People who build car-wash bays, pressure washers and misting lines keep asking us for a belt-driven triplex plunger pump that can run most of the day and be repaired on site. I'm planning on 6,000 a year, and it has to cost us under €160 to build. It should deliver at least 14 l/min of water at 140 bar. Their relief valve sits outside the pump and opens at 155 bar, so everything must stand that. Water comes from the mains at up to 4 bar, or from a tank up to 2 m below, at up to 71 °C. The bay is wet all day, and water mustn't get into any oil.

Their pulleys turn at 950 rpm and have a 20 mm bore, a 6 mm key and a 35 mm hub. The belt pulls with up to 1 kN. Some builders want the pulley on the left, some on the right, and the hoses likewise: 1/2 NPT supply, 3/8 NPT discharge. No bare shaft end may be left turning. The frame has four M8 studs on a 130 mm square, and the pump has to slide at least 50 mm along the belt's pull to tension it. There is room for 400 mm that way, sliding included, 280 mm along the shaft and 190 mm in height. One fitter lifts it in, so 12 kg at most. He must be able to change valves and water seals with hand tools, without draining any oil.

We have the usual pump maker's shop: turning, milling, grinding, presses, welding and an assembly line. Suppliers nearby do sand, gravity and pressure casting, forging, moulding, sheet metal, heat treatment and plating, and we can buy any catalogue part.

**Design reasoning**

**What 155 bar asks of each plunger**

At 950 rpm, 14 l/min is 14.7 cm³ a turn before any leakage or late valves. Three 20 mm plungers with an 18 mm stroke sweep 3 × 314 mm² × 18 mm = 17.0 cm³, or 16.1 l/min. The target then needs 87 % of the swept volume.

The relief pressure puts 15.5 MPa × 314 mm² = 4.87 kN on each plunger. A 24 mm plunger would need only 12.5 mm of stroke, but would load its drive with 7.0 kN. I prefer the longer stroke. Mean torque is 15.5 MPa × 17.0 cm³ / 2π = 42 N m. I allow 45 N m with friction.

**A crank, lying flat**

A swashplate would be compact, but two plungers delivering together would push 9.7 kN along its shaft. It would need a large thrust bearing, and springs to return the plungers. A crankshaft takes the load radially, and its rods pull the plungers back.

The plungers lie flat. From oil gauge to front plugs the pump measures 298 mm, so standing upright it would break the 190 mm height limit.

**Crankshaft, rods and crossheads**

The crankshaft is forged 42CrMo4, hardened and ground, with throws of 9 mm set 120° apart. From the plungers, the worst moment comes when the middle one and an outer one deliver together: 3.46 kN × 60.5 mm = 209 N m at the middle crankpin. On its 28.95 mm diameter that is 88 MPa. Two NJ 305 E roller bearings carry the shaft, the more loaded one with 6.3 kN, or up to 7.6 kN with the belt's pull. Their 62 mm seats let the 50 mm webs pass, so the shaft goes in from the side and the case needs no split. Flanges on the bearings' inner rings hold the shaft endways.

Steel rods with shells would add 36,000 half shells and 18,000 bushes a year. The cost target decides for die-cast A380 rods that run bare on hardened steel in splashed oil. Bearing pressure is 13 MPa at the crankpin and 37 MPa at the 12 mm crosshead pin.

At mid-stroke a rod leans 8.5° and pushes sideways with 4.87 kN × 0.149 = 0.73 kN. A ceramic plunger shouldn't carry that. A zinc crosshead, cast onto each steel plunger rod, slides in a 26 mm bore of the case and takes it.

**Keeping water and oil apart**

The plungers are bought alumina tubes: hard, ground and rustproof. The stretch from the wick to the front of the high-pressure seal is 43 mm. With the stroke, the ceramic must be at least 61 mm long; it is 72 mm.

A U-shaped seal holds the chamber's pressure. What passes it returns to the inlet gallery, so the next seal sees only supply pressure. Behind that one, a dry felt wick wipes the plunger, a slinger throws off drips, and the space drains into a bay that is open below. Only then comes the oil seal, which runs on the plunger rod's own 16 mm shank. Water that gets past both water seals runs down the wick into a small pan and over its rim, out under the pump. Oil in the wicks would mix with it there, so they run dry and the case has no holes to oil them through. The oil seal still stands between the water and the crankcase.

**Six equal valves in one forged head**

With inlet valves directly under the discharge valves, the lower plugs would face the frame and be out of reach. I put the inlet valves low and facing forward, and the discharge valves upright. All nine openings for valves and seals can then be reached, the valves without taking the head off.

All six valve sets are the same: a turned stainless seat, a stamped disc, a spring and a moulded acetal cage. The disc lifts 2.5 mm, which opens π × 11 × 2.5 = 86 mm² against 95 mm² in the seat. The spring presses with about 1.3 N, so the valve opens at 1.3 N / 95 mm² = 0.14 bar. The cage snaps onto the seat, and a set comes out whole.

The head is brass, for wet service. A block that holds it measures about 158 × 92 × 72 mm and weighs 8.8 kg, which rules out milling from solid on both cost and waste. Sand casting risks pores under 155 bar. Hot forging gives dense walls near their final shape. It asks for a parting at plunger level, draft, and blended roots on the ears.

Two M10 screws hold the head. One ear takes up to 6.1 kN, once a turn, so each screw must keep at least 15 kN of clamp.

**Case, rails and a pump that works either way round**

The case is pressure die-cast in A380. Iron would weigh 2.7 times as much at equal walls. Four slides form the openings at rear, front and sides, and the bearing seats, crosshead bores and joints are machined afterwards. The feet have 7 mm bosses and cross webs, because the rail bolts squeeze them.

Both shaft ends are alike, with 35 mm beyond the shoulder, so that the 35 mm hub covers the driven one to its end. A drawn steel guard covers the free end and sits under two cover screws, so it can change sides. The key's pressure in the hub is 4.5 kN / (19 × 2.5 mm) = 95 MPa. Each gallery has a port at both ends, one of them plugged.

Two equal angle rails of 3 mm zinc-plated steel carry the case. Their foot slots give 64 mm of travel on the M8 studs.

**What we buy**

Bearings, ceramics, seals, crosshead pins, screws, oil gauge and drain plug come from catalogues. Their seats follow the catalogue sizes.

**Order of assembly**

1. Pin the connecting rods to the crossheads, stake the pins and slide the sets in from the rear.
2. Pass the crankshaft through a side bore, press on the bearings and screw each cap to its own rod.
3. Close the sides and rear, and press in the rod seals.
4. Clamp slingers and plungers onto their rods, then add seal retainers, wicks and drip pan.
5. Fill the head with seals and valve sets, slide it over the plungers and tighten its two screws to 48 N m.
6. Add filler cap, rails and labels, fill with oil and test.

**Check against the brief**

- Flow, 14 l/min at 140 bar: to be tested; 16.1 l/min is swept.
- 155 bar: not shown yet. The crankpin stands it: its 88 MPa, or 97 MPa with the belt's pull, about doubles at the fillets, against some 400 MPa for 42CrMo4 in fatigue. The pins press on the zinc crossheads with 42 MPa, so creep in warm oil must be worked out, as must fatigue of the case and rods. The head needs a pressure test and a pulsing test. The 1.2 mm valve disc is the part to watch: as a flat plate it would see 1.24 × 15.5 MPa × (5.5 / 1.2)² = 404 MPa, and soft 304 yields at about 210 MPa. Unless a calculation of its pressed crown clears it, it must be thicker or of harder steel.
- Supply at up to 4 bar, 2 m of suction lift, 71 °C: to be tested. The valve spring takes 0.14 bar of the suction. Lift takes 0.2 bar and vapour pressure at 71 °C 0.33 bar, so some 0.3 bar is left for the flow through hose and open valves, whose losses must be worked out.
- Water kept out of the oil: met at the wicks' pan, as the wicks carry no oil that leakage could mix with; to be tested for the crankcase. Whether the low-pressure seals last beside dry wicks has to be tested too. In the wet bay the bare steel shaft ends would rust; they need a coating.
- All-day running: met by the bearings, and to be tested for wear of the bare rods. At 155 bar and full belt pull the more loaded bearing averages about 5.5 kN. A 6305 ball bearing of the same size is rated at about 22 kN, so it would last only (22 / 5.5)³ = 64 million turns, or some 1,100 hours. The NJ 305 E roller bearings are rated at about 40 kN and last (40 / 5.5)^(10/3) = 745 million turns, or some 13,000 hours: three years at 12 hours a day. They cost more.
- Pulley, key and either-hand fitting: met by the 20 mm ends, 6 mm key and paired ports. A steel hub takes some 150 MPa from the key; the buyer must say if his are weaker.
- Belt pull: 1 kN at 43 mm from the bearing's middle bends the 25 mm journal to 28 MPa. At the 20 mm end's shoulder, 22 MPa of bending and 29 MPa of torsion amount to 55 MPa; even trebled by the notch, that is well under 400 MPa, so the shaft meets it. The bearings' life above allows for it; the rails' grip on the frame is to be tested.
- NPT ports: met. The cores are 18.3 and 14.7 mm, as in the standard; at 18.75 and 15 mm the threads would be shallow. They need sealant, and the first heads must be gauged.
- Covered shaft end: met. The guard covers the free end, and the driven one stops flush with a 35 mm hub. With 39 mm beyond the shoulder, 4 mm would still show, which can't be left to the builder's belt guard.
- Studs and 50 mm of slide: met, 64 mm.
- Room: met, 298 × 250 × 171 mm, or 362 mm long with the whole slide, within 400 × 280 × 190 mm.
- Mass, 12 kg: estimated at 9 to 10 kg, to be weighed.
- Service without draining: met. The seal cases need a cross-slot driver, which goes in the seal kit.
- €160: not costed; parts, tooling and assembly must be priced at 6,000 a year before release. The die-cast case and rods, the forged head, the equal valve sets and the equal side covers serve it.

Two joints depend on careful tightening. Loose head screws would expose the ear roots to the full pulsing load, and the rail bolts must not go above 25 N m, or they overload the feet. A broken ear could release hot water at 155 bar, so the head screws have wedge-locking washers, as spring washers can let them work loose, and are tightened to 48 N m: 48 N m / (0.2 × 10 mm) = 24 kN. Friction and settling can take much of the margin, so it must be measured that 15 kN remains.

To the buyer: we can't release the pump until this clamp has been measured.

design.py (build123d, millimetres) builds the pieces and their assembly, and ends with product, the parts list, where each made piece names the folder of its shop programs. Part 1 of 2:

FILE: design.py
"""Triplex plunger pump, 20 bore x 18 stroke, on belt-drive rails. X runs along the plungers, Y along the crankshaft."""
from functools import cache
from math import asin, atan, cos, degrees, radians, sin, sqrt, tan

from build123d import *

AXIS = 106  # crankshaft and plungers above the floor
PITCH = 35
ROWS = (-PITCH, 0, PITCH)
SIDES = (-1, 1)
CORNERS = [(a, b) for a in SIDES for b in SIDES]
STOCK = 0.5  # on die-cast faces that are machined
LEAD_IN, SMALL_LEAD_IN = 0.6, 0.4  # chamfers where a seal enters a bore
CUT = Mode.SUBTRACT

# Crank drive
THROW, ROD, PHASES = 9, 61, (120, 0, 240)
CRANKPIN, CRANKPIN_W, WEB_D, WEB_Y, COLLAR_D = 29, 16.5, 50, 50, 34
PIN_FILLET, JOURNAL_FILLET, SPLASH_HOLE = 1.5, 0.8, 3
JOURNAL, JOURNAL_Y, SHAFT, SHAFT_Y = 25, 86, 20, 121  # the shoulder keeps a pulley 3 off the cover screws; a 35 hub ends flush with the shaft
BEARING_D, BEARING_W, BEARING_Y = 62, 17, 52  # NJ 305 E, pressed on the shaft; its outer ring can slide in a J7 seat
RACEWAY, ROLLER_AT = 34, 3.5  # the inner ring's raceway; the rollers' distance from the bearing's faces
KEY, KEY_L, KEY_Y, KEYWAY, KEYWAY_W = 6, 25, 104, 3.5, 5.98  # DIN 6885, P9
RUN = 0.05  # running clearance
BIG_D, BIG_W, SMALL_D, SMALL_W, SHANK_H, SHANK_W = 40, 16, 18, 11, 15, 9
ROD_BOLT, ROD_LUG, CAP_LUG, LUG_W, LUG_SPAN = 19.5, 15, 14, 11, 54
REGISTER, REGISTER_PLAY, LIP, REBATE, SPLIT_RELIEF = 48, 0.03, 2, 2.3, 0.6  # the cap's two lips straddle a step on the rod
PIN, PIN_L, PIN_HOLE, EYE, STAKE = 12, 22, 11.98, 12.03, (3, 1)

# Plunger line, from the crosshead pin
GUIDE, SKIRT, CROSSHEAD, NECK_D, NECK, POCKET = 26, -10, 19, 20, 25, 10
CROSSHEAD_AF = 23  # two flats beyond the pin's ends let oil and air pass to and from the rod seal
STEM, ANCHOR, ANCHOR_D, ANCHOR_GROOVE, STEM_END = 16, 14, 12, (19.5, 23), 55
SPIGOT, SPIGOT_END, STUD_TAP = 10, 105, 13
SLINGER_D, SLINGER_T, WASHER_T = 23.5, 0.4, 1.6
PLUNGER, PLUNGER_L, GASKET_T = 20, 72, 1
PLUNGER_AT = STEM_END + SLINGER_T + WASHER_T
RETAINER_AF, RETAINER_H, RETAINER_BODY, RETAINER_L, RETAINER_GROOVE = 13, 4, 20, 35, (8, 5, 8)

# Crankcase
REAR, FRONT = -44, 144
CASE = [(REAR - STOCK, 57.5, 50.5, 11), (20, 56, 47.5, 11), (85, 55, 38, 12), (FRONT + STOCK, 54.5, 23.5, 14)]  # x, half width, half height, corner
CROWN = 2
ROOM = [(REAR - STOCK, 53.5, 47, 17.5), (20, 52.5, 44, 15.5), (85, 51.5, 35.5, 10), (FRONT + STOCK, 50.5, 21, 10)]
ROOM_END, BAY_AT, BAY, WINDOW = 124, 128, (104, 43), 85
EAR_POCKET = [(57.5, 8, 21.5, BAY_AT), (57, 8, 20.4, 107.5), (56.5, 6, 9, 83)]  # y, width, height, end: cores out ear and pad
GUIDE_AT, GUIDE_D, OIL_SEAL_AT, OIL_SEAL_D, SOCKET_AT, SOCKET_D = 50, 32, 97, 28, 125, 31
BOSS_D, BOSS_Y, COVER_SCREW = 84, 73, 26
BOSS_GROOVE, BOSS_RIB = (35.5, 39.5, 15), 5  # radii and depth of eight pockets between the screws and four ribs
REAR_SCREW, REAR_LUG = (56, 45), (5.5, 24)  # y, z; radius, length: lugs in place of solid corners
EAR_Y, EAR_R, EAR_ROOT = 68.5, 10.5, (50, 17)
PAD_X, PAD_Y, PAD_HOLE, PAD_HOLE_Z, RIB_Y = 92.5, 64, 9.5, 11.5, 62
FILLER_X, FILLER_Z, FILLER_D, FILLER_THREAD = 95, 51.5, 45, 36
WICK_X = 136.5
LABELS = [(-21, 52.3, 1.9), (15.5, 50.1, 5)]  # x and z of the seat, its slope
STRIP, OVAL, LABEL_T = (12.5, 55), (19.5, 33.5), 0.3
FOOT_Y, FOOT_Z, FOOT_T, BOLT_X = 46.5, -71, 5, (-30, 92)
FOOT_BOSS, FOOT_WEB, FOOT_GAP = 7, 4.5, 10  # bosses and cross webs bear the rail bolts' clamp
COVER_T, COVER_SPIGOT, HUB_D, HUB_H, SHAFT_SEAL_D, SEAL_W = 5, 3.85, 42, 7, 35, 7  # the spigots leave the shaft 0.3 of end play
LID, DISH, DISH_WALL, PORT_TOP, PORT_FOOT = (116, 103), 17, 3, 19, 9
CORD, CORD_OFFSET, CORD_GROOVE = 2, 2, (2.6, 1.5)
GAUGE, DRAIN = (0, 20, 1.5, 29), (-39, 13.16, 1.337, 23)  # height, thread, pitch, boss: M20 x 1.5 and G1/4
CAP_AF, CAP_H, CAP_THREAD_L, CAP_TURN, DOME_D, DOME_H = 48, 10, 10, -12, 42, 13.5
VENT_X, VENT_TOP = 8, 4  # a standpipe beside the dome's hole keeps spray out of the oil
GUARD = [(0, 50), (13, 50), (21, 3.5), (24, 3), (26, 0.5), (46, 0.5)]  # middle of the sheet
GUARD_T, GUARD_R, GUARD_TIP = 1, 30.5, (42, 6.5)

# Head
HEAD_FRONT, HEAD_TOP, HEAD_EAR, FLANGE_T, FLANGE_H, BARREL_H = 216.5, 48.5, 158.5, 6, 46, 40
TOWER_X, TOWER_R, TOWER_WEB, BLOCK_R = 196.5, 17.4, 12, 16.5
INLET_X, INLET_Y, INLET_Z, INLET_BOSS, INLET_GALLERY = 167, 53, -27.5, 28, 18
OUTLET_Y, OUTLET_Z, OUTLET_BOSS, OUTLET_GALLERY = 58, 28.5, 23, 12
INLET, OUTLET = (21.22, 1.814, 15, 18.3), (17.1, 1.411, 11.5, 14.7)  # 1/2-14 and 3/8-18 NPT, ASME B1.20.1: diameter at the face, pitch, depth, core
PIPE_TAPER, PORT_CHAMFER = 1 / 16, 0.4
PIPE_PLUGS = (14.5, 12, 9.5), (11.5, 9, 8)  # length, depth screwed in, socket; on the far side
FORGE_DRAFT, FORGE_STOCK = 1.5, 1
EAR_RIM, EAR_BLEND = 3, 4
PLUG_AF, PLUG_H, PLUG_FLANGE, PLUG_FLANGE_T, DIMPLE = 24, 9.5, 30, 2.5, 14.5
PLUG_TURNS = (-34, -37, -13, 10, 15, 5)

# Seals and valves in the head
FINE = 1.5  # pitch of the plug, seal case and filler threads
PLUG_THREAD, PLUG_L, GLAND_W, GLAND_DEPTH = 24, 10, 3.15, 3.3
VALVE_BORE = [(PLUG_THREAD + 1, GLAND_DEPTH), (PLUG_THREAD, 12.5), (PLUG_THREAD - FINE, 27.5), (17, 36)]  # diameter, depth
SEAL_BORE = [(32, 11), (32 - FINE, 13.5), (29, 24.5), (26, 34.7), (21.5, 63)]
SEAL_LEAD = 30  # degrees, of the lead-ins to the O-ring's land and the high-pressure seal's seat
PASSAGE, RETURN_D, RETURN_X, RETURN_YS, RETURN_Z, RETURN_W = 11, 20, 165.5, (-31, 0, 31), -9.5, 3
CASE_L, CASE_THREAD_L, CASE_BORE, CASE_GROOVE, CASE_NECK = 26.5, 8.5, 20.6, (25.8, 15.5, 18.15), (25, 19.85, 22.5)
LOW_SEAL, HIGH_SEAL_W, HEEL_T = (26, 5, 10.5), 6, 1.5  # the high-pressure seal and its backup ring have 0.7 of end room
SEAT_FLANGE, SEAT_FLANGE_T, SEAT_NOSE, SEAT_TOP, SEAT_L, SEAT_GROOVE = 21, 2, 15.2, 5, 8, (14, 2, 6)
CATCH_D, CATCH_W, BARB, BARB_W, BARB_Z, CAGE_RING = 14.2, 1.5, 0.35, 5, 1.4, 2  # two barbs of the cage snap into a groove of the seat's nose
VALVE_D, VALVE_T, LIFT, CAGE_TOP = 14.4, 1.2, 2.5, 2
CAGE_H = VALVE_BORE[2][1] - PLUG_L - SEAT_FLANGE_T
SPRING_D, SPRING_WIRE = 11, 0.6
SPRING_L = SEAT_FLANGE_T + CAGE_H - CAGE_TOP - SEAT_TOP - VALVE_T
WICK_D, WICK_T, WICK_TAB, WICK_TOP, WICK_L = 26, 3, 5, 20, 48
SLEEVE_D, SLEEVE_L, SLEEVE_PILOT, WEEP_W, WEEP_END = 30, 16, 10, 4, 5
PAN, PAN_Z, PAN_DEPTH, PAN_WALL, PEG, PEG_L, PEG_SLIT = (14.5, 83), -19, 13, 2, 4, 4, 1.2

# Rails
RAIL_X, RAIL_L, RAIL_H, RAIL_W, RAIL_T, RAIL_BEND, RAIL_CORNERS = 68.5, 235, 53, 33, 3, 2.5, (16, 19)
RAIL_HOLE, RAIL_HOLE_Z, RAIL_HOLES = 9, 44, (-98.5, -61, 0, 61, 98.5)
SHORT_SLOT, SHORT_SLOT_X, LONG_SLOT, LONG_SLOT_X, LONG_SLOT_Y = (24, 9.5), 31, (74, 10), 66, 18.5


def slope(angle):
    return tan(radians(angle))


def along_x(x, y=0, z=0):
    return Plane((x, y, z), x_dir=(0, 1, 0), z_dir=(1, 0, 0))


def along_y(side, x, y, z=0):
    """Looks out of that side of the pump."""
    return Plane((x, side * y, z), x_dir=(1, 0, 0), z_dir=(0, side, 0))


def spin(*points, on=Plane.XY, mode=Mode.ADD):
    """Revolves (radius, height) points about the normal of a plane; a third number rounds that corner."""
    with BuildSketch() as profile:
        Polygon(*[p[:2] for p in points], align=None)
        for r, z, radius in (p for p in points if len(p) == 3):
            fillet(profile.vertices().sort_by_distance((r, z))[0], radius)
    add(on * Solid.revolve(Plane.XZ * profile.face(), 360, Axis.Z), mode=mode)


def bore(on, steps, point=None):
    """A stepped hole under a plane, from (diameter, depth) steps; with a drill's point if its angle is given."""
    tops = [-2] + [depth for _, depth in steps]
    wall = [(d / 2, -z) for (d, depth), top in zip(steps, tops) for z in (top, depth)]
    spin((0, 2), *wall, (0, -tops[-1] - (steps[-1][0] / 2 / slope(point / 2) if point else 0)), on=on, mode=CUT)


def lead_in(on, d, width, angle=45):
    spin((0, 0), (d / 2 + width, 0), (d / 2 - 1, -(width + 1) / slope(angle)), (0, -(width + 1) / slope(angle)), on=on, mode=CUT)


def core_pin(on, d, depth, draft=1.5):
    spin((0, 0), (d / 2, 0), (d / 2 - depth * slope(draft), -depth), (0, -depth), on=on)


def pressed(line, radii, thickness):
    """A round sheet pressing from the middle line of its section."""
    with BuildPart() as part:
        with BuildSketch(Plane.XZ):
            with BuildLine():
                FilletPolyline(*line, radius=radii)
            trace(line_width=thickness)
        revolve(axis=Axis.Z)
    return part.part


def hexagon(af, z0, z1, taper=0):
    """A hexagon with its top corners turned off."""
    with BuildPart() as part:
        with BuildSketch(Plane.XY.offset(z0)):
            RegularPolygon(af / 2, 6, major_radius=False)
        extrude(amount=z1 - z0, taper=taper)
        spin((af * 0.47, z1), (af, z1), (af, z1 - af * 0.53 * slope(25)), mode=CUT)
    return part.part


# Crankcase: die-cast between an upper and a lower half, with slides at rear, front and both sides

def case_section(w, h, r):
    with BuildSketch() as section:
        with BuildLine():
            for s in SIDES:
                ThreePointArc((-w, s * h), (0, s * (h + CROWN)), (w, s * h))
                Line((s * w, -h), (s * w, h))
        make_face()
        fillet(section.vertices(), r)
    return section.face()


def label_plane(x, z, tilt):
    return Plane(Pos(x, 0, z) * Rot(0, tilt, 0))


def ear_outline():
    """Both ears, as the case and the head share them."""
    y, z = EAR_ROOT
    lean = atan(z / (EAR_Y - y)) - asin(EAR_R / sqrt(z * z + (EAR_Y - y) ** 2))
    nose = (EAR_Y + EAR_R * sin(lean), EAR_R * cos(lean))
    with BuildSketch() as outline:
        with BuildLine():
            for s in SIDES:
                Polyline((-nose[0], s * nose[1]), (-y, s * z), (y, s * z), (nose[0], s * nose[1]))
                ThreePointArc((s * nose[0], nose[1]), (s * (EAR_Y + EAR_R), 0), (s * nose[0], -nose[1]))
        make_face()
    return outline.face()


@cache
def case_outside():
    with BuildPart() as part:
        loft([along_x(x) * case_section(w, h, r) for x, w, h, r in CASE])
        with BuildPart() as ears:
            extrude(along_x(FRONT + STOCK) * ear_outline(), -45)
            with BuildSketch() as plan:
                Polygon((150, -85), (150, 85), (122, 85), (101, 53), (101, -53), (122, -85), align=None)
            extrude(amount=30, both=True, mode=Mode.INTERSECT)
            fillet(ears.edges().filter_by(lambda e: e.center().X < 123 and abs(e.center().Y) > 54), 2)
        fillet(part.edges(Select.NEW).filter_by(lambda e: e.center().X < FRONT), 2.5)
        for s in SIDES:
            r, face = BOSS_D / 2, BOSS_Y + STOCK
            spin((0, 44), (r + 4, 44), (r + 3.5, 56), (r + 0.8, 59, 4), (r, face), (0, face), on=along_y(s, 0, 0))
            with BuildSketch(along_y(s, PAD_X, PAD_Y)):
                Polygon((0, -31), (16.5, 0), (0, 31), (-16.5, 0), align=None)
                fillet(vertices().filter_by(lambda v: abs(v.Y) > 1), 9)
                fillet(vertices().filter_by(lambda v: abs(v.Y) < 1), 15)
            extrude(amount=-14, taper=-5)
            fillet(part.edges(Select.NEW), 0.9)
            with BuildSketch(along_y(s, 62, RIB_Y)):
                Rectangle(46, 3.5)
            extrude(amount=-9, taper=-3)
            fillet(part.edges(Select.NEW), 0.6)
        spin((0, 25), (FILLER_D / 2 + 1, 25), (FILLER_D / 2, FILLER_Z + STOCK), (0, FILLER_Z + STOCK), on=Plane((FILLER_X, 0, 0)))
        fillet(part.edges(Select.NEW).filter_by(lambda e: e.center().Z > 26), 3)
        for a, b in CORNERS:
            with BuildPart() as lug:
                with BuildSketch(along_x(REAR - STOCK, a * (REAR_SCREW[0] - 5), b * (REAR_SCREW[1] + 0.2))):
                    SlotCenterToCenter(10, 2 * REAR_LUG[0], rotation=-2.5 * a * b)
                extrude(amount=REAR_LUG[1], taper=2)
                fillet(lug.edges().group_by(Axis.X)[-1], 4)
        for seat, outline in zip(LABELS, (strip_outline(), oval_outline())):
            extrude(label_plane(*seat) * outline, -3)
        add(case_feet())
        split(bisect_by=along_x(REAR - STOCK))
    return part.part


def case_feet():
    """Four legs, tied across by two webs beside each bolt, with a boss between the webs at each end."""
    rear, front = BOLT_X
    legs = [(FOOT_Y, [(rear - 13.5, -47), (rear - 12, FOOT_Z), (rear + 11, FOOT_Z), (rear + 36, -47)]),
            (FOOT_Y, [(24, -45), (24.5, -47.5), (67, -48.5), (front - 11, FOOT_Z), (front + 10, FOOT_Z), (front + 11, -30)]),
            (FOOT_Y - 1.5, [(front, -30), (front + 1, FOOT_Z + 2), (front + 22, FOOT_Z + 2), (front + 23, -28)])]
    with BuildPart() as part:
        for face, points in legs:
            with BuildPart():
                with BuildSketch(Plane.XZ):
                    Polygon(*points, align=None)
                extrude(amount=FOOT_Y, both=True)
                lean, inner = face < FOOT_Y, FOOT_Y - FOOT_T
                with BuildSketch(Plane.YZ):
                    Polygon((inner - 0.5, -25), (inner + 0.5, FOOT_Z), (face - lean, FOOT_Z), (face, -25), align=None)
                    mirror(about=Plane.YZ)
                extrude(amount=150, both=True, mode=Mode.INTERSECT)
        for x, top in ((rear, -48), (front, -33)):
            with BuildSketch(Plane((x, 0, FOOT_Z))):
                Rectangle(FOOT_GAP + 2 * FOOT_WEB, 2 * FOOT_Y - FOOT_T - 2)
                RectangleRounded(FOOT_GAP, 2 * (FOOT_Y - FOOT_BOSS), 2, mode=CUT)
            extrude(amount=top - FOOT_Z, taper=-1)
        with BuildSketch(along_x(front, 0, FOOT_Z)):  # the foremost web is arched between its bosses
            Trapezoid(2 * (FOOT_Y - FOOT_BOSS - 3), 4, 25, align=(Align.CENTER, Align.MIN))
        extrude(amount=FOOT_GAP + FOOT_WEB, mode=CUT)
    return part.part


@cache
def case_rear_core():
    with BuildPart() as part:
        for x, w, h, r in ROOM:
            with BuildSketch(along_x(x)):
                RectangleRounded(2 * w, 2 * h, r)
        loft()
        split(bisect_by=along_x(ROOM_END), keep=Keep.BOTTOM)
        with BuildSketch(along_x(GUIDE_AT)):
            Rectangle(130, 6)
            with Locations([(y, 0) for y in ROWS]):
                Circle(GUIDE_D / 2)
        extrude(amount=ROOM_END - GUIDE_AT + 1, taper=-0.75, mode=CUT)
        with BuildSketch(along_x(GUIDE_AT)):
            with Locations([(s * (PITCH + GUIDE_D / 2), 0) for s in SIDES]):
                Rectangle(10, 11)
        extrude(amount=ROOM_END - GUIDE_AT + 1, taper=-3, mode=CUT)
        for y in ROWS:
            spin((0, 1), (GUIDE / 2 - 0.3, 1), (GUIDE / 2 - 0.3, 0), (GUIDE / 2 - 0.8, -26), (0, -26), on=along_x(GUIDE_AT, y).reverse())
        for s in SIDES:
            spin((0, 0), (4.5, 0), (3.5, -2), (0, -2), on=along_x(ROOM_END, s * PITCH / 2, PAN_Z), mode=CUT)
            for z in SIDES:
                core_pin(along_x(REAR - STOCK, s * REAR_SCREW[0], z * REAR_SCREW[1]).reverse(), 4.6, 19)
    return part.part


@cache
def case_front_core():
    face = FRONT + STOCK
    with BuildPart() as part:
        with BuildSketch(along_x(face)):
            RectangleRounded(*BAY, 14)
            with Locations((0, -25)):
                Rectangle(WINDOW + 1, 30)
            Rectangle(2 * EAR_POCKET[0][0] + EAR_POCKET[0][1], EAR_POCKET[0][2])
        extrude(amount=BAY_AT - face, taper=1.5)
        for y in ROWS:
            g, s, k = GUIDE / 2, OIL_SEAL_D / 2, SOCKET_D / 2
            spin((0, BAY_AT + 1), (k - 0.3, BAY_AT + 1), (k - 0.5, SOCKET_AT + STOCK), (s - 0.3, SOCKET_AT + STOCK), (s - 0.8, OIL_SEAL_AT + STOCK),
                 (g - 0.3, OIL_SEAL_AT + STOCK), (g - 0.8, GUIDE_AT + 26), (0, GUIDE_AT + 26), on=along_x(0, y))
        for (y, w, h, end), start in zip(EAR_POCKET[1:], (BAY_AT, EAR_POCKET[1][3])):
            with BuildSketch(along_x(start)):
                with Locations([(s * y, 0) for s in SIDES]):
                    RectangleRounded(w, h, 1.5)
            extrude(amount=end - start, taper=1)
        for s in SIDES:
            core_pin(along_x(face, s * EAR_Y), 8, 28.5)
    return part.part


@cache
def case_side_core(s):
    face = along_y(s, 0, BOSS_Y + STOCK)
    with BuildPart() as part:
        core_pin(face, BEARING_D - 0.6, 28, 1)
        inner, outer, depth = BOSS_GROOVE
        with BuildPart():
            spin((inner, 0), (outer, 0), (outer - 0.5, -depth), (inner + 0.5, -depth), on=face)
            for turn in (0, 90):
                with BuildSketch(face):
                    Rectangle(BOSS_D, BOSS_RIB, rotation=turn)
                extrude(amount=-depth - 1, taper=-2.5, mode=CUT)
        for a, b in CORNERS:
            screw = along_y(s, a * COVER_SCREW, BOSS_Y + STOCK, b * COVER_SCREW)
            spin((0, 1), (5, 1), (5.7, -depth - 1), (0, -depth - 1), on=screw, mode=CUT)
            core_pin(screw, 4.6, 17)
        for z in SIDES:
            core_pin(along_y(s, PAD_X, PAD_Y, z * PAD_HOLE_Z), PAD_HOLE, 7, 5)
        for x in BOLT_X:
            core_pin(along_y(s, x, FOOT_Y, RAIL_HOLE_Z - AXIS), 9.2, FOOT_BOSS + 1, 2)
    return part.part


@cache
def case_top_core():
    with BuildPart() as part:
        core_pin(Plane((FILLER_X, 0, FILLER_Z + STOCK)), FILLER_THREAD - FINE - 0.6, 26)
    return part.part


@cache
def make_crankcase():
    with BuildPart() as part:
        add(case_outside())
        for core in (case_rear_core(), case_front_core(), case_top_core(), *map(case_side_core, SIDES)):
            add(core, mode=CUT)
        split(bisect_by=along_x(REAR))
        split(bisect_by=along_x(FRONT), keep=Keep.BOTTOM)
        for y in ROWS:
            bore(along_x(FRONT, y), [(SOCKET_D, FRONT - SOCKET_AT), (OIL_SEAL_D, FRONT - OIL_SEAL_AT), (GUIDE, FRONT - GUIDE_AT + 1)])
            lead_in(along_x(SOCKET_AT, y), OIL_SEAL_D, SMALL_LEAD_IN)
        for s in SIDES:
            bore(along_y(s, 0, BOSS_Y + STOCK), [(BOSS_D + 2, STOCK)])
            spin((0, 0), (BEARING_D / 2 + LEAD_IN, 0), (BEARING_D / 2, -LEAD_IN), (BEARING_D / 2, -27), (0, -27), on=along_y(s, 0, BOSS_Y), mode=CUT)
            bore(along_x(FRONT, s * EAR_Y), [(10, 20.5), (8.5, 25)], 140)
            bore(along_x(BAY_AT, s * PITCH / 2, PAN_Z), [(PEG, PEG_L)])
            for a in SIDES:
                bore(along_x(REAR, s * REAR_SCREW[0], a * REAR_SCREW[1]).reverse(), [(6, 16), (5, 19)], 140)
                for b in SIDES:
                    bore(along_y(s, a * COVER_SCREW, BOSS_Y, b * COVER_SCREW), [(6, 12), (5, 15)], 140)
        bore(Plane((FILLER_X, 0, FILLER_Z + STOCK)), [(FILLER_D + 2, STOCK)])
        bore(Plane((FILLER_X, 0, FILLER_Z)), [(FILLER_THREAD + 1, GLAND_DEPTH), (FILLER_THREAD, 12.5), (FILLER_THREAD - FINE, 24)])
        lead_in(Plane((FILLER_X, 0, FILLER_Z)), FILLER_THREAD + 1, SMALL_LEAD_IN)
    return part.part


def strip_outline():
    with BuildSketch() as outline:
        RectangleRounded(*STRIP, 1.5)
    return outline.face()


def oval_outline():
    with BuildSketch() as outline:
        Ellipse(*OVAL)
    return outline.face()

# Head: forged, parted at the plungers' level

def stadium(top, bottom, drop):
    """A circle at the origin and a smaller one below it, joined by their tangents."""
    lean = asin((top - bottom) / drop)
    a, b = (top * cos(lean), -top * sin(lean)), (bottom * cos(lean), -drop - bottom * sin(lean))
    with BuildSketch() as outline:
        with BuildLine():
            ThreePointArc(a, (0, top), (-a[0], a[1]))
            ThreePointArc(b, (0, -drop - bottom), (-b[0], b[1]))
            Line(a, b)
            Line((-a[0], a[1]), (-b[0], b[1]))
        make_face()
    return outline.face()

def drafted(face, plane, start, end, radius):
    """A section drawn out between two ends that lean in from the parting, where they stand at start and end; their rims are rounded."""
    with BuildPart() as part:
        extrude(plane.offset(start) * face, end - start)
        lean = 60 * slope(FORGE_DRAFT)
        with BuildSketch(Plane(plane.origin, x_dir=plane.z_dir, z_dir=plane.z_dir.cross(Vector(0, 0, 1)))):
            Polygon((start, 0), (start + lean, -60), (end - lean, -60), (end, 0), (end - lean, 60), (start + lean, 60), align=None)
            fillet(vertices().filter_by(lambda v: abs(v.Y) < 1), 40)
        extrude(amount=250, both=True, mode=Mode.INTERSECT)
        ends = part.faces().filter_by(lambda f: abs(f.normal_at().dot(plane.z_dir)) > 0.9)
        fillet([e for e in ends.edges() if sum(e in f.edges() for f in ends) == 1], radius)
    return part.part


def tower_plan(grow):
    with BuildSketch() as plan:
        with Locations([(0, y) for y in ROWS]):
            Circle(TOWER_R + grow)
        Rectangle(2 * (TOWER_WEB + grow), 2 * PITCH)
        fillet(plan.vertices().filter_by(lambda v: abs(abs(v.X) - TOWER_WEB - grow) < 0.1), 6 - grow)
    return plan.face()


def head_towers():
    """The three discharge towers with the port boss at each end, rounded off under the parting."""
    top, r = HEAD_TOP + FORGE_STOCK, OUTLET_BOSS / 2
    with BuildPart() as part:
        extrude(Pos(TOWER_X, 0, top) * tower_plan(0), -top, taper=-FORGE_DRAFT)
        mirror(about=Plane.XY)
        with BuildSketch(mode=Mode.PRIVATE) as boss:
            add(stadium(r + 0.8, r, OUTLET_Z))
            mirror(about=Plane.XZ)
        add(drafted(boss.face(), along_y(-1, TOWER_X, 0), -OUTLET_Y - 1.8, OUTLET_Y + 1.8, 2))
        fillet(part.edges(Select.NEW), 3)
        with BuildSketch(Plane.YZ):
            with BuildLine():
                Polyline((0, -18), (0, 60), (OUTLET_Y + 2.3, 60), (OUTLET_Y + 2.3, 2))
                RadiusArc((OUTLET_Y + 2.3, 2), (50, -18), 28)
                Line((50, -18), (0, -18))
            make_face()
            mirror(about=Plane.YZ)
        extrude(amount=250, mode=Mode.INTERSECT)
    return part.part


def with_ears(body, rear):
    """The ears carry the plungers' pulsing load, and blend into the body that they stand on."""
    with BuildPart() as part:
        add(body)
        add(drafted(ear_outline(), along_x(0), rear, HEAD_EAR + FORGE_STOCK + 0.3, EAR_RIM))
        fillet(part.edges(Select.NEW), EAR_BLEND)
    return part.part


@cache
def head_forging():
    rear = FRONT - FORGE_STOCK - 1
    with BuildSketch() as flange:
        SlotOverall(2 * PITCH + FLANGE_H - 1, FLANGE_H)
    with BuildSketch() as barrel:
        SlotOverall(2 * PITCH + BARREL_H + 1, BARREL_H)
    with BuildSketch() as block:
        with Locations([(y, 0) for y in ROWS]):
            add(stadium(BLOCK_R + 0.4, BLOCK_R - 0.3, -INLET_Z))
        Polygon((-PITCH, INLET_Z - 10), (PITCH, INLET_Z - 10), (PITCH, 10), (-PITCH, 10), align=None)
        fillet(block.vertices().filter_by(lambda v: abs(v.Y - 10) < 0.1 or abs(v.Y - INLET_Z + 10) < 0.1), 6)
    with BuildSketch() as gallery:
        add(stadium(INLET_BOSS / 2 + 0.7, INLET_BOSS / 2, -INLET_Z))
        split(bisect_by=Plane.XZ.offset(1))
        fillet(vertices().group_by(Axis.Y)[-1], 2)
    barrels = drafted(barrel.face(), along_x(0), FRONT + 2, TOWER_X - 4, 6)
    with BuildPart() as part:
        add(drafted(flange.face(), along_x(0), rear, FRONT + FLANGE_T + 0.5, 1.5))
        add(barrels)
        fillet(part.edges(Select.NEW), 1.5)
        add(with_ears(barrels, rear))
        add(head_towers())
        fillet(part.edges(Select.NEW), 3)
        add(drafted(block.face(), along_x(0), INLET_X + 3, HEAD_FRONT + FORGE_STOCK + 1.2, 2.5))
        fillet(part.edges(Select.NEW), 1.5)
        add(with_ears(drafted(gallery.face(), along_y(-1, INLET_X, 0), -INLET_Y - 1.9, INLET_Y + 1.9, 1), rear))
    return part.part


VALVE_PLANES = [Plane((TOWER_X, y, HEAD_TOP)) for y in ROWS] + [along_x(HEAD_FRONT, y, INLET_Z) for y in ROWS]


@cache
def make_head():
    with BuildPart() as part:
        add(head_forging())
        split(bisect_by=along_x(FRONT))
        split(bisect_by=along_x(HEAD_FRONT), keep=Keep.BOTTOM)
        split(bisect_by=Plane.XY.offset(HEAD_TOP), keep=Keep.BOTTOM)
        for face, depth in zip(VALVE_PLANES, [HEAD_TOP - INLET_Z] * 3 + [HEAD_FRONT - INLET_X] * 3):
            bore(face, VALVE_BORE + [(PASSAGE, depth)], 140)
            lead_in(face, VALVE_BORE[0][0], SMALL_LEAD_IN)
            lead_in(face.offset(-VALVE_BORE[2][1]), VALVE_BORE[3][0], LEAD_IN)
        for y in ROWS:
            bore(along_x(FRONT, y).reverse(), SEAL_BORE)
            for (_, depth), (d, _) in zip(SEAL_BORE[1:3], SEAL_BORE[2:4]):
                lead_in(along_x(FRONT + depth, y).reverse(), d, LEAD_IN, SEAL_LEAD)
        with Locations([along_x(RETURN_X, y, RETURN_Z) for y in RETURN_YS]):  # lead leakage back to the inlet, from the wide land, ahead of the seal's lead-in
            Cylinder(RETURN_D / 2, RETURN_W, mode=CUT)
        for s in SIDES:
            bore(along_x(HEAD_EAR + 2, s * EAR_Y), [(17, 2), (11, 20)])
            for (d, _, depth, core), x, y, z, spot, gallery in ((INLET, INLET_X, INLET_Y, INLET_Z, 30, INLET_GALLERY), (OUTLET, TOWER_X, OUTLET_Y, OUTLET_Z, 27, OUTLET_GALLERY)):
                bore(along_y(s, x, y + 2, z), [(spot, 2), (core, depth + 7), (gallery, y + 3)])
                spin((0, 0), (d / 2, 0), ((d - depth * PIPE_TAPER) / 2, -depth), (0, -depth), on=along_y(s, x, y, z), mode=CUT)
                lead_in(along_y(s, x, y, z), d, PORT_CHAMFER)
    return part.part


@cache
def make_valve_plug():
    with BuildPart() as part:
        add(hexagon(PLUG_AF - 0.1, PLUG_FLANGE_T, PLUG_H, 1.5))
        r, g = PLUG_THREAD / 2, PLUG_THREAD / 2 - FINE
        spin((0, -PLUG_L), (r - 1, -PLUG_L), (r, 1 - PLUG_L), (r, -GLAND_W), (g, -GLAND_W), (g, 0), (PLUG_FLANGE / 2, 0),
             (PLUG_FLANGE / 2, PLUG_FLANGE_T, 0.8), (0, PLUG_FLANGE_T))
        spin((0, PLUG_H), (DIMPLE / 2, PLUG_H), (DIMPLE / 2 - 1.5, PLUG_H - 7, 5), (0, PLUG_H - 7), mode=CUT)
    return part.part


# Covers, cap, guard and rails

def cover_holes():
    for a, b in CORNERS:
        spin((0, -1), (3.3, -1), (3.5, COVER_T), (0, COVER_T), on=Plane((a * COVER_SCREW, b * COVER_SCREW, 0)), mode=CUT)


@cache
def make_bearing_cover():
    r, spigot, seal = BOSS_D / 2, (BEARING_D - RUN) / 2, SHAFT_SEAL_D / 2
    with BuildPart() as part:
        spin((r, 0), (r - 0.3, COVER_T, 1), (HUB_D / 2 + 0.5, COVER_T), (HUB_D / 2 - 1, HUB_H), (13.5, HUB_H), (13.5, HUB_H - 2), (seal, HUB_H - 2), (seal, -2),
             (HUB_D / 2, -2), (HUB_D / 2 + 0.3, 0.5), (26.7, 0.5), (27, -COVER_SPIGOT), (spigot, -COVER_SPIGOT), (spigot, -2.65), (spigot - 1.6, -2.65), (spigot - 1.6, 0))
        cover_holes()
    return part.part


def guard_shell():
    return pressed(GUARD, [3.5, 2.5, 2.5, 2.5], GUARD_T)


@cache
def make_guard():
    with BuildPart() as part:
        add(guard_shell())
        with BuildSketch():
            Circle(GUARD_R)
            u, v = GUARD_TIP
            a = atan(v / u) + atan(sqrt(u * u + v * v - GUARD_R ** 2) / GUARD_R)
            p, q = GUARD_R * cos(a), GUARD_R * sin(a)
            Polygon((u, -v), (u, v), (p, q), (-p, q), (-u, v), (-u, -v), (-p, -q), (p, -q), align=None)
            with PolarLocations(COVER_SCREW * sqrt(2) + 5, 2):
                SlotCenterToCenter(10, 7, mode=CUT)
        extrude(amount=60, mode=Mode.INTERSECT)
    return part.part


@cache
def make_filler_cap():
    r, g = FILLER_THREAD / 2, FILLER_THREAD / 2 - FINE
    with BuildPart() as part:
        with BuildSketch():
            RegularPolygon(CAP_AF / 2, 6, major_radius=False)
            fillet(vertices(), 3)
        extrude(amount=CAP_H, taper=1)
        spin((DOME_D / 2 + 0.8, CAP_H), (30, CAP_H), (30, CAP_H - 2.5), mode=CUT)
        for corner in PolarLocations(DOME_D / 2 + 3.2, 6):
            spin((0, 0), (1.3, 0), (1.1, 6.5), (0, 6.5), on=Plane(corner), mode=CUT)
        spin((0, -CAP_THREAD_L), (r - 1, -CAP_THREAD_L), (r, 1 - CAP_THREAD_L), (r, -GLAND_W), (g, -GLAND_W), (g, 0), (0, 0))
        spin((0, CAP_H), (DOME_D / 2 + 0.3, CAP_H), (DOME_D / 2 + 0.1, 2.5), (14.5, 2.5), (14.2, 2.5 - CAP_THREAD_L, 1), (0, 2.5 - CAP_THREAD_L), mode=CUT)
        vent = Plane((VENT_X, 0, 0))
        spin((0, -CAP_THREAD_L), (3.6, -CAP_THREAD_L), (3.2, VENT_TOP), (0, VENT_TOP), on=vent)
        spin((0, -CAP_THREAD_L), (1.8, -CAP_THREAD_L), (1.5, VENT_TOP), (0, VENT_TOP), on=vent, mode=CUT)
    return part.part


@cache
def make_cap_dome():
    r = DOME_D / 2
    with BuildPart() as part:
        with BuildSketch(Plane.XZ):
            with BuildLine():
                Polyline((r - 2.2, DOME_H - 4.4), (r - 2, 2.5), (r, 2.5), (r - 0.2, DOME_H - 2.7))
                RadiusArc((r - 0.2, DOME_H - 2.7), (1.2, DOME_H), -85)
                Line((1.2, DOME_H), (1, DOME_H - 2))
                RadiusArc((1, DOME_H - 2), (r - 2.2, DOME_H - 4.4), 83)
            make_face()
            fillet(vertices().sort_by_distance((r, DOME_H))[0], 1.5)
        revolve(axis=Axis.Z)
    return part.part


@cache
def make_rail():
    """The upright stands on y = 0, the foot points to -y."""
    with BuildPart() as part:
        with BuildSketch(Plane.YZ):
            Polygon((0, 0), (0, RAIL_H), (-RAIL_T, RAIL_H), (-RAIL_T, RAIL_T), (-RAIL_W, RAIL_T), (-RAIL_W, 0), align=None)
            fillet(vertices().sort_by_distance((0, 0))[0], RAIL_BEND + RAIL_T)
            fillet(vertices().sort_by_distance((-RAIL_T, RAIL_T))[0], RAIL_BEND)
        extrude(amount=RAIL_L / 2, both=True)
        fillet(part.edges().filter_by(Axis.Y).group_by(Axis.Z)[-1], RAIL_CORNERS[0])
        fillet(part.edges().filter_by(Axis.Z).group_by(Axis.Y)[0], RAIL_CORNERS[1])
        with BuildSketch(Plane.XZ):
            with Locations([(x, RAIL_HOLE_Z) for x in RAIL_HOLES]):
                Circle(RAIL_HOLE / 2)
            with Locations([(s * SHORT_SLOT_X, RAIL_HOLE_Z) for s in SIDES]):
                SlotOverall(*SHORT_SLOT)
        extrude(amount=RAIL_T, mode=CUT)
        with BuildSketch():
            with Locations([(s * LONG_SLOT_X, -LONG_SLOT_Y) for s in SIDES]):
                SlotOverall(*LONG_SLOT)
        extrude(amount=RAIL_T, mode=CUT)
    return part.part


@cache
def make_strip_label():
    with BuildPart() as part:
        extrude(strip_outline(), LABEL_T)
    return part.part


@cache
def make_oval_label():
    with BuildPart() as part:
        extrude(oval_outline(), LABEL_T)
    return part.part


def room_mouth(offset):
    _, w, h, r = ROOM[0]
    with BuildSketch() as outline:
        RectangleRounded(2 * (w + offset), 2 * (h + offset), r + offset)
    return outline.face()


@cache
def rear_cover_casting():
    with BuildPart() as part:
        with BuildSketch(Plane.XY.offset(-STOCK)):
            RectangleRounded(*LID, 12)
            with GridLocations(2 * REAR_SCREW[0], 2 * REAR_SCREW[1], 2, 2):
                Circle(6)
        extrude(amount=COVER_T + STOCK, taper=3)
        extrude(Pos(0, 0, COVER_T) * room_mouth(0), DISH - COVER_T, taper=10)
        fillet(part.edges().group_by(Axis.Z)[-1], 4)
        for z, _, _, boss in (GAUGE, DRAIN):
            spin((0, COVER_T), (boss / 2 + 0.3, COVER_T), (boss / 2 - 0.2, PORT_TOP + STOCK), (0, PORT_TOP + STOCK), on=Plane((0, z, 0)))
        with BuildPart(mode=CUT) as hollow:
            extrude(Pos(0, 0, -STOCK) * room_mouth(-2), DISH - DISH_WALL + STOCK, taper=10)
            fillet(hollow.edges().group_by(Axis.Z)[-1], 1.5)
        for z, d, pitch, boss in (GAUGE, DRAIN):
            r, hole = boss / 2, (d - pitch) / 2 - 0.3
            spin((0, PORT_FOOT), (r - 1.3, PORT_FOOT), (r - 1, DISH - 1), (0, DISH - 1), on=Plane((0, z, 0)))
            spin((0, -STOCK), (hole, -STOCK), (hole, PORT_FOOT), (hole - 0.4, PORT_TOP + STOCK), (0, PORT_TOP + STOCK), on=Plane((0, z, 0)), mode=CUT)
        with BuildSketch(Plane.XY.offset(-STOCK)):
            with GridLocations(2 * REAR_SCREW[0], 2 * REAR_SCREW[1], 2, 2):
                Circle(3.5)
        extrude(amount=COVER_T + STOCK, taper=2, mode=CUT)
    return part.part


@cache
def make_rear_cover():
    width, depth = CORD_GROOVE
    with BuildPart() as part:
        add(rear_cover_casting())
        split(bisect_by=Plane.XY)
        split(bisect_by=Plane.XY.offset(PORT_TOP), keep=Keep.BOTTOM)
        with BuildSketch():
            add(room_mouth(CORD_OFFSET + width / 2))
            add(room_mouth(CORD_OFFSET - width / 2), mode=CUT)
        extrude(amount=depth, mode=CUT)
        bore(Plane((0, GAUGE[0], PORT_TOP)), [(GAUGE[1], 11)])
        bore(Plane((0, DRAIN[0], PORT_TOP)), [(18.5, depth), (DRAIN[1], PORT_TOP - PORT_FOOT + 3.5), (round(DRAIN[1] - DRAIN[2], 1), PORT_TOP)])
    return part.part


# Crank drive

def crankpin(phase):
    return THROW * cos(radians(phase)), THROW * sin(radians(phase))


def crank_outline():
    """Radius and distance from the middle, from one end to the outer web."""
    j = JOURNAL / 2 + 0.005  # k5
    return [(SHAFT / 2 - 1, SHAFT_Y), (SHAFT / 2, SHAFT_Y - 1), (SHAFT / 2, JOURNAL_Y + 1), (SHAFT / 2 + 1, JOURNAL_Y), (j - 1, JOURNAL_Y), (j, JOURNAL_Y - 2.5),
            (j, BEARING_Y, JOURNAL_FILLET), (COLLAR_D / 2, BEARING_Y), (COLLAR_D / 2, WEB_Y), (WEB_D / 2 - 0.5, WEB_Y), (WEB_D / 2, WEB_Y - 0.5)]


@cache
def make_crankshaft():
    half = crank_outline()
    with BuildPart() as part:
        spin((0, SHAFT_Y), *half, *[(r, -y, *corner) for r, y, *corner in half[::-1]], (0, -SHAFT_Y), on=along_y(1, 0, 0))
        for y, phase in zip(ROWS, PHASES):
            x, z = crankpin(phase)
            r, w = (CRANKPIN - RUN) / 2, CRANKPIN_W / 2
            spin((r, -w, PIN_FILLET), (WEB_D, -w), (WEB_D, w), (r, w, PIN_FILLET), on=along_y(1, x, y, z), mode=CUT)
        with BuildSketch(Plane.XY.offset(SHAFT / 2 - KEYWAY)):
            with Locations([(0, s * KEY_Y) for s in SIDES]):
                SlotOverall(KEY_L + 0.2, KEYWAY_W, rotation=90)
        extrude(amount=KEY, mode=CUT)
    return part.part


def lug_pins(lug):
    with BuildPart() as part:
        for s in SIDES:
            core_pin(along_x(lug, s * ROD_BOLT), 4.6, lug - 2)
    return part.part


def big_end(lug, lip=0):
    """Half of the big end with its two bolt lugs, as cast; the cap's lugs run on past the joint as lips."""
    back = -(lip or STOCK)
    with BuildPart() as part:
        with BuildSketch(along_x(back)):
            SlotOverall(LUG_SPAN, LUG_W)
        extrude(amount=lug - back)
        with BuildSketch():
            Circle(BIG_D / 2)
        extrude(amount=BIG_W / 2, both=True, taper=2)
        with BuildSketch(Plane.XZ):
            Polygon((back, 0), (back + 0.2, 10), (BIG_D, 10), (BIG_D, -10), (back + 0.2, -10), align=None)
        extrude(amount=BIG_D, both=True, mode=Mode.INTERSECT)
        if lip:
            with BuildSketch(Plane((-STOCK, 0, 0))):
                Rectangle(2 * lip, REGISTER - 2 * STOCK, align=(Align.MAX, Align.CENTER))
            extrude(amount=10, both=True, taper=-1.2, mode=CUT)
        cored_eye(0, CRANKPIN, BIG_W)
        for s in SIDES:  # clears the crankpin's fillets
            spin((0, BIG_W / 2), (CRANKPIN / 2 + PIN_FILLET, BIG_W / 2), (CRANKPIN / 2 - 1, BIG_W / 2 - PIN_FILLET - 1), (0, BIG_W / 2 - PIN_FILLET - 1), on=Plane((0, 0, 0), z_dir=(0, 0, s)), mode=CUT)
        add(lug_pins(lug), mode=CUT)
    return part.part


def cored_eye(x, d, width):
    spin((0, -width / 2), (d / 2 - 0.2, -width / 2), (d / 2 - 0.45, 0), (d / 2 - 0.2, width / 2), (0, width / 2), on=Plane((x, 0, 0)), mode=CUT)


@cache
def rod_casting():
    with BuildPart() as part:
        add(big_end(ROD_LUG))
        with BuildSketch():
            Polygon((CRANKPIN / 2 + 2, -SHANK_H / 2 - 0.5), (ROD, 1 - SHANK_H / 2), (ROD, SHANK_H / 2 - 1), (CRANKPIN / 2 + 2, SHANK_H / 2 + 0.5), align=None)
        extrude(amount=SHANK_W / 2, both=True, taper=3)
        with BuildSketch():
            with Locations((ROD, 0)):
                Circle(SMALL_D / 2)
        extrude(amount=SMALL_W / 2, both=True, taper=2)
        cored_eye(ROD, PIN, SMALL_W)
        for s in SIDES:
            with BuildSketch(Plane((35.5, 0, s * SHANK_W / 2), x_dir=(1, 0, 0), z_dir=(0, 0, -s))):
                SlotOverall(29, 7)
            extrude(amount=2.5, taper=10, mode=CUT)
    return part.part


def machined_big_end(casting, joint, bolt_hole):
    """joint: half the outline of the joint, from the bore outward. Its edge at the bore is relieved, so that it can't scrape the pin."""
    edge = CRANKPIN / 2 + SPLIT_RELIEF
    with BuildPart() as part:
        add(casting)
        with BuildSketch():
            Polygon((-5, 0), (2, 0), (2, edge - 2), (0, edge), *joint, (-5, joint[-1][1]), align=None)
            mirror(about=Plane.XZ)
        extrude(amount=BIG_W, both=True, mode=CUT)
        Cylinder(CRANKPIN / 2, BIG_W, mode=CUT)
        for s in SIDES:
            bore(along_x(0, s * ROD_BOLT).reverse(), [(bolt_hole, ROD_LUG + 1)])
    return part.part


@cache
def make_connecting_rod():
    flank = (REGISTER - REGISTER_PLAY) / 2
    with BuildPart() as part:
        add(machined_big_end(rod_casting(), [(0, flank - SMALL_LEAD_IN), (SMALL_LEAD_IN, flank), (REBATE, flank), (REBATE, LUG_SPAN)], 6))
        with Locations((ROD, 0)):
            Cylinder(EYE / 2, SMALL_W, mode=CUT)
            Cylinder(SPLASH_HOLE / 2, SMALL_D + 1, rotation=(90, 0, 0), mode=CUT)  # oils the pin from above and below, off its loaded side
    return part.part


@cache
def make_rod_cap():
    with BuildPart() as part:
        add(machined_big_end(big_end(CAP_LUG, LIP), [(0, REGISTER / 2)], 6.6))
        bore(along_x(0).reverse(), [(SPLASH_HOLE, BIG_D)])
    return part.part


# Plunger line, along z from the crosshead pin

@cache
def make_plunger_rod():
    """The groove holds it in the crosshead; the collar behind the groove is knurled against the retainer's torque."""
    r, g, s = STEM / 2, ANCHOR_D / 2, (SPIGOT - RUN) / 2
    with BuildPart() as part:
        spin((0, ANCHOR), (r, ANCHOR), (r, ANCHOR_GROOVE[0]), (g, ANCHOR_GROOVE[0]), (g, ANCHOR_GROOVE[1]), (r, ANCHOR_GROOVE[1]), (r, STEM_END - 1), (r - 0.4, STEM_END),
             (s, STEM_END), (s, SPIGOT_END - 0.5), (s - 0.5, SPIGOT_END), (0, SPIGOT_END))
        bore(Plane.XY.offset(SPIGOT_END), [(6, STUD_TAP + 1), (5, STUD_TAP + 4)], 140)
    return part.part


def crosshead_pocket():
    with BuildPart() as part:
        with BuildSketch(Plane.XY.offset(SKIRT)):
            Circle(GUIDE / 2 - 1.6)
            Rectangle(GUIDE, SMALL_W + 1.3, mode=Mode.INTERSECT)
            fillet(vertices(), 1)
        extrude(amount=POCKET - SKIRT, taper=1)
    return part.part


def crosshead_flats():
    with BuildSketch(Plane.YZ) as flats:
        Polygon((CROSSHEAD_AF / 2 + 0.3, SKIRT), (GUIDE, SKIRT), (GUIDE, CROSSHEAD), (CROSSHEAD_AF / 2 - 0.2, CROSSHEAD), align=None)
        mirror(about=Plane.YZ)
    extrude(flats.sketch, GUIDE, both=True, mode=CUT)

@cache
def crosshead_blank():
    r = (GUIDE - RUN) / 2
    with BuildPart() as part:
        spin((0, SKIRT), (r - 0.5, SKIRT), (r, SKIRT + 0.5), (r, CROSSHEAD - 1.5), (r - 0.4, CROSSHEAD), (NECK_D / 2 + 0.1, CROSSHEAD), (NECK_D / 2, NECK), (0, NECK))
        add(crosshead_pocket(), mode=CUT)
        add(make_plunger_rod(), mode=CUT)
        crosshead_flats()
        Cylinder(PIN_HOLE / 2, GUIDE + 1, rotation=(90, 0, 0), mode=CUT)
    return part.part

@cache
def make_crosshead():
    """A punch drives a lug of the hole's rim over each end of the pin."""
    width, reach = STAKE
    with BuildPart() as part:
        add(crosshead_blank())
        for s in SIDES:
            with BuildSketch(along_y(s, 0, PIN_L / 2, -PIN_HOLE / 2)):
                Rectangle(width, 2 * reach)
            extrude(amount=(CROSSHEAD_AF - PIN_L) / 2 + 0.1)
            with BuildSketch(along_y(s, 0, CROSSHEAD_AF / 2 - 0.2, -PIN_HOLE / 2 - reach)):
                Rectangle(width, 1.5 * reach)
            extrude(amount=1, mode=CUT)
    return part.part


def slinger_shell():
    z = SLINGER_T / 2
    return pressed([(0, z), (10, z), (14, z + 3)], 1.2, SLINGER_T)


@cache
def make_slinger():
    with BuildPart() as part:
        add(slinger_shell())
        Cylinder(SLINGER_D / 2, 10, mode=Mode.INTERSECT)
        Hole(SPIGOT / 2 + 0.1)
    return part.part


@cache
def make_plunger_retainer():
    r, (groove, top, bottom) = (SPIGOT - 0.1) / 2, RETAINER_GROOVE
    with BuildPart() as part:
        add(hexagon(RETAINER_AF, 0, RETAINER_H))
        spin((0, 0), (r, 0), (r, -top), (groove / 2, -top), (groove / 2, -bottom), (r, -bottom), (r, 3 - RETAINER_BODY), (3, -RETAINER_BODY),
             (3, 0.5 - RETAINER_L), (2.5, -RETAINER_L), (0, -RETAINER_L))
    return part.part


def weep_slots():
    with BuildPart() as part:
        with BuildSketch(Plane.XY.offset(WEEP_END)):
            Rectangle(WEEP_W, SLEEVE_D + 6)
        extrude(amount=-WEEP_END - SLEEVE_PILOT, taper=-3)
    return part.part


@cache
def make_retainer_sleeve():
    """Its pilot slides into the rod seal's bore on four crush ribs and, with the ring, centres the head. The lower slot drains the slinger's room."""
    r, pilot, floor = SLEEVE_D / 2, OIL_SEAL_D / 2 - 0.05, WICK_X - WICK_T / 2 - SOCKET_AT
    with BuildPart() as part:
        spin((12.5, -SLEEVE_PILOT), (pilot - 0.4, -SLEEVE_PILOT), (pilot - 0.08, 2 - SLEEVE_PILOT), (pilot, 0), (r, 0), (r - 0.15, SLEEVE_L), (WICK_D / 2 + 0.3, SLEEVE_L), (WICK_D / 2 + 0.2, floor), (12.3, floor))
        with BuildSketch(Plane.XY.offset(floor)):
            Rectangle(WICK_TAB + 1, SLEEVE_D + 2)
        extrude(amount=SLEEVE_L - floor, taper=-1.5, mode=CUT)
        for rib in PolarLocations(OIL_SEAL_D / 2 - 0.6, 4, start_angle=45):
            spin((0, -7), (0.4, -7), (0.645, -5), (0.645, 0), (0, 0), on=Plane(rib))
        add(weep_slots(), mode=CUT)
    return part.part


@cache
def make_retainer_ring():
    """Its flange lies on the sleeve, one spigot on the wick and the other behind the low-pressure seal."""
    flange, back = FRONT - SOCKET_AT - SLEEVE_L - 0.3, WICK_X + WICK_T / 2 - SOCKET_AT - SLEEVE_L
    nose, r = flange + LOW_SEAL[1], LOW_SEAL[0] / 2
    with BuildPart() as part:
        spin((10.5, back), (r - 0.2, back), (r + 0.2, back + 0.8), (r + 0.25, 0), (SLEEVE_D / 2 - 0.2, 0), (SLEEVE_D / 2 - 0.25, flange), (r - 0.05, flange), (r - 0.08, nose - 0.6), (r - 0.4, nose), (10.4, nose))
    return part.part


@cache
def make_wick():
    with BuildPart() as part:
        with BuildSketch():
            Circle(WICK_D / 2)
            with Locations((0, WICK_TOP)):
                Rectangle(WICK_TAB, WICK_L, align=(Align.CENTER, Align.MAX))
            Circle(PLUNGER / 2 - 0.1, mode=CUT)
        extrude(amount=WICK_T)
    return part.part


@cache
def make_oil_pan():
    rim, back = PEG / 2, BAY_AT - WICK_X
    with BuildPart() as part:
        with BuildSketch() as plan:
            SlotOverall(PAN[1], PAN[0], rotation=90)
        extrude(amount=-PAN_DEPTH, taper=1.5)
        fillet(part.edges().group_by(Axis.Z)[0], 2.5)
        extrude(plan.sketch, rim, taper=1.5)
        for s in SIDES:
            spin((0, back - PEG_L + 0.5), (rim - 0.4, back - PEG_L + 0.5), (rim + 0.09, back - PEG_L + 1.2), (rim + 0.09, back - 0.7), (rim - 0.1, back - 0.2), (rim - 0.1, 1 - PAN[0] / 2), (0, 1 - PAN[0] / 2), on=along_x(0, s * PITCH / 2))
            with Locations((-PAN[0] / 2 - 0.2, s * PITCH / 2)):  # split, so that a hand pulls the pan off
                Box(2 * PEG_L, PEG_SLIT, 2 * PEG, align=(Align.MAX, Align.CENTER, Align.CENTER), mode=CUT)
        with BuildPart(mode=CUT) as hollow:
            with BuildSketch(Plane.XY.offset(rim)):
                SlotOverall(PAN[1] - 2 * PAN_WALL, PAN[0] - 2 * PAN_WALL, rotation=90)
            extrude(amount=PAN_WALL - PAN_DEPTH - rim, taper=1.5)
            fillet(hollow.edges().group_by(Axis.Z)[0], 1)
    return part.part


# Inside the head

@cache
def make_seal_case():
    """Along z from its slotted end."""
    thread, body, nose = SEAL_BORE[0][0] / 2, (SEAL_BORE[2][0] - 0.1) / 2, (SEAL_BORE[3][0] - 0.1) / 2
    (groove, g0, g1), (neck, n0, n1), seat, shoulder, hole = CASE_GROOVE, CASE_NECK, LOW_SEAL[2], SEAL_BORE[2][1], CASE_BORE / 2
    with BuildPart() as part:
        spin((LOW_SEAL[0] / 2 + 0.3, 0), (thread - 1, 0), (thread, 1), (thread, CASE_THREAD_L - 1), (body, CASE_THREAD_L), (body, g0), (groove / 2, g0), (groove / 2, g1),
             (body, g1), (body, n0), (neck / 2, n0), (neck / 2, n1), (body, n1), (body, shoulder), (nose, shoulder), (nose, CASE_L - 0.3), (nose - 0.3, CASE_L),
             (hole, CASE_L), (hole, seat), (LOW_SEAL[0] / 2, seat), (LOW_SEAL[0] / 2, 0.8))
        for turn in (0, 90):
            Box(2 * thread + 2, 4, 4, rotation=(0, 0, turn), mode=CUT)
        with Locations((0, 0, (n0 + n1) / 2)):
            Cylinder(1.25, 2 * thread, rotation=(90, 0, 0), mode=CUT)
    return part.part


@cache
def make_valve_seat():
    """Stands on its flange."""
    r, (groove, g0, g1), nose, bead = (VALVE_BORE[3][0] - RUN) / 2, SEAT_GROOVE, SEAT_NOSE / 2, SEAT_FLANGE_T + CATCH_W
    with BuildPart() as part:
        spin((PASSAGE / 2, -SEAT_L), (r - 0.4, -SEAT_L), (r, 0.4 - SEAT_L), (r, -g1), (groove / 2, -g1), (groove / 2, -g0), (r, -g0), (r, 0), (SEAT_FLANGE / 2, 0),
             (SEAT_FLANGE / 2, SEAT_FLANGE_T), (CATCH_D / 2, SEAT_FLANGE_T), (CATCH_D / 2, bead), (nose, bead), (nose, SEAT_TOP - LEAD_IN), (nose - BARB, SEAT_TOP), (PASSAGE / 2, SEAT_TOP))
    return part.part


def valve_shell():
    z = VALVE_T / 2
    return pressed([(0, z + 1.4), (2.2, z + 1.4), (4.4, z), (10, z)], 2, VALVE_T)


@cache
def make_valve():
    with BuildPart() as part:
        add(valve_shell())
        Cylinder(VALVE_D / 2, 10, mode=Mode.INTERSECT)
    return part.part


def cage_room():
    """The inside of the cage: room for its ring to spring oval, over the seat's nose, round the valve up to its stop, round the spring."""
    r, guide, nose = SEAT_NOSE / 2, VALVE_D / 2 + 0.2, SEAT_TOP - SEAT_FLANGE_T
    stop, top = nose + VALVE_T + LIFT, CAGE_H - CAGE_TOP
    return [(0, 0), (r + BARB, 0), (r + BARB, CAGE_RING), (r + 0.1, CAGE_RING), (guide + 0.1, nose + 0.3), (guide, stop), (SPRING_D / 2 + 0.7, stop), (SPRING_D / 2 + 0.2, top), (0, top)]


@cache
def make_valve_cage():
    """It snaps on with about 70 N; the square backs of its barbs draw the seat out with it."""
    tip, root = SEAT_NOSE / 2 - BARB, SEAT_NOSE / 2 + BARB
    with BuildPart() as part:
        spin((0, 0), (SEAT_FLANGE / 2, 0), (SEAT_FLANGE / 2 - 0.4, 7), (8, CAGE_H), (0, CAGE_H))
        spin(*cage_room(), mode=CUT)
        with BuildSketch(Plane.XY.offset(CAGE_RING)):
            Circle(12)
            Circle(SPRING_D / 2 + 0.1, mode=CUT)
            for turn in (0, 90):
                Rectangle(30, 3.5, rotation=turn, mode=CUT)
        extrude(amount=CAGE_H - CAGE_RING, taper=-1, mode=CUT)
        with BuildPart():  # a barb under each of two windows
            spin((root + 0.5, 0), (root - 0.1, 0), (tip, BARB_Z - 0.2), (tip, BARB_Z), (root + 0.5, BARB_Z))
            Box(SEAT_FLANGE, BARB_W, 2 * CAGE_RING, rotation=(0, 0, 45), mode=Mode.INTERSECT)
    return part.part


@cache
def make_valve_spring():
    return ring(SPRING_D - 2 * SPRING_WIRE, SPRING_D, SPRING_L)
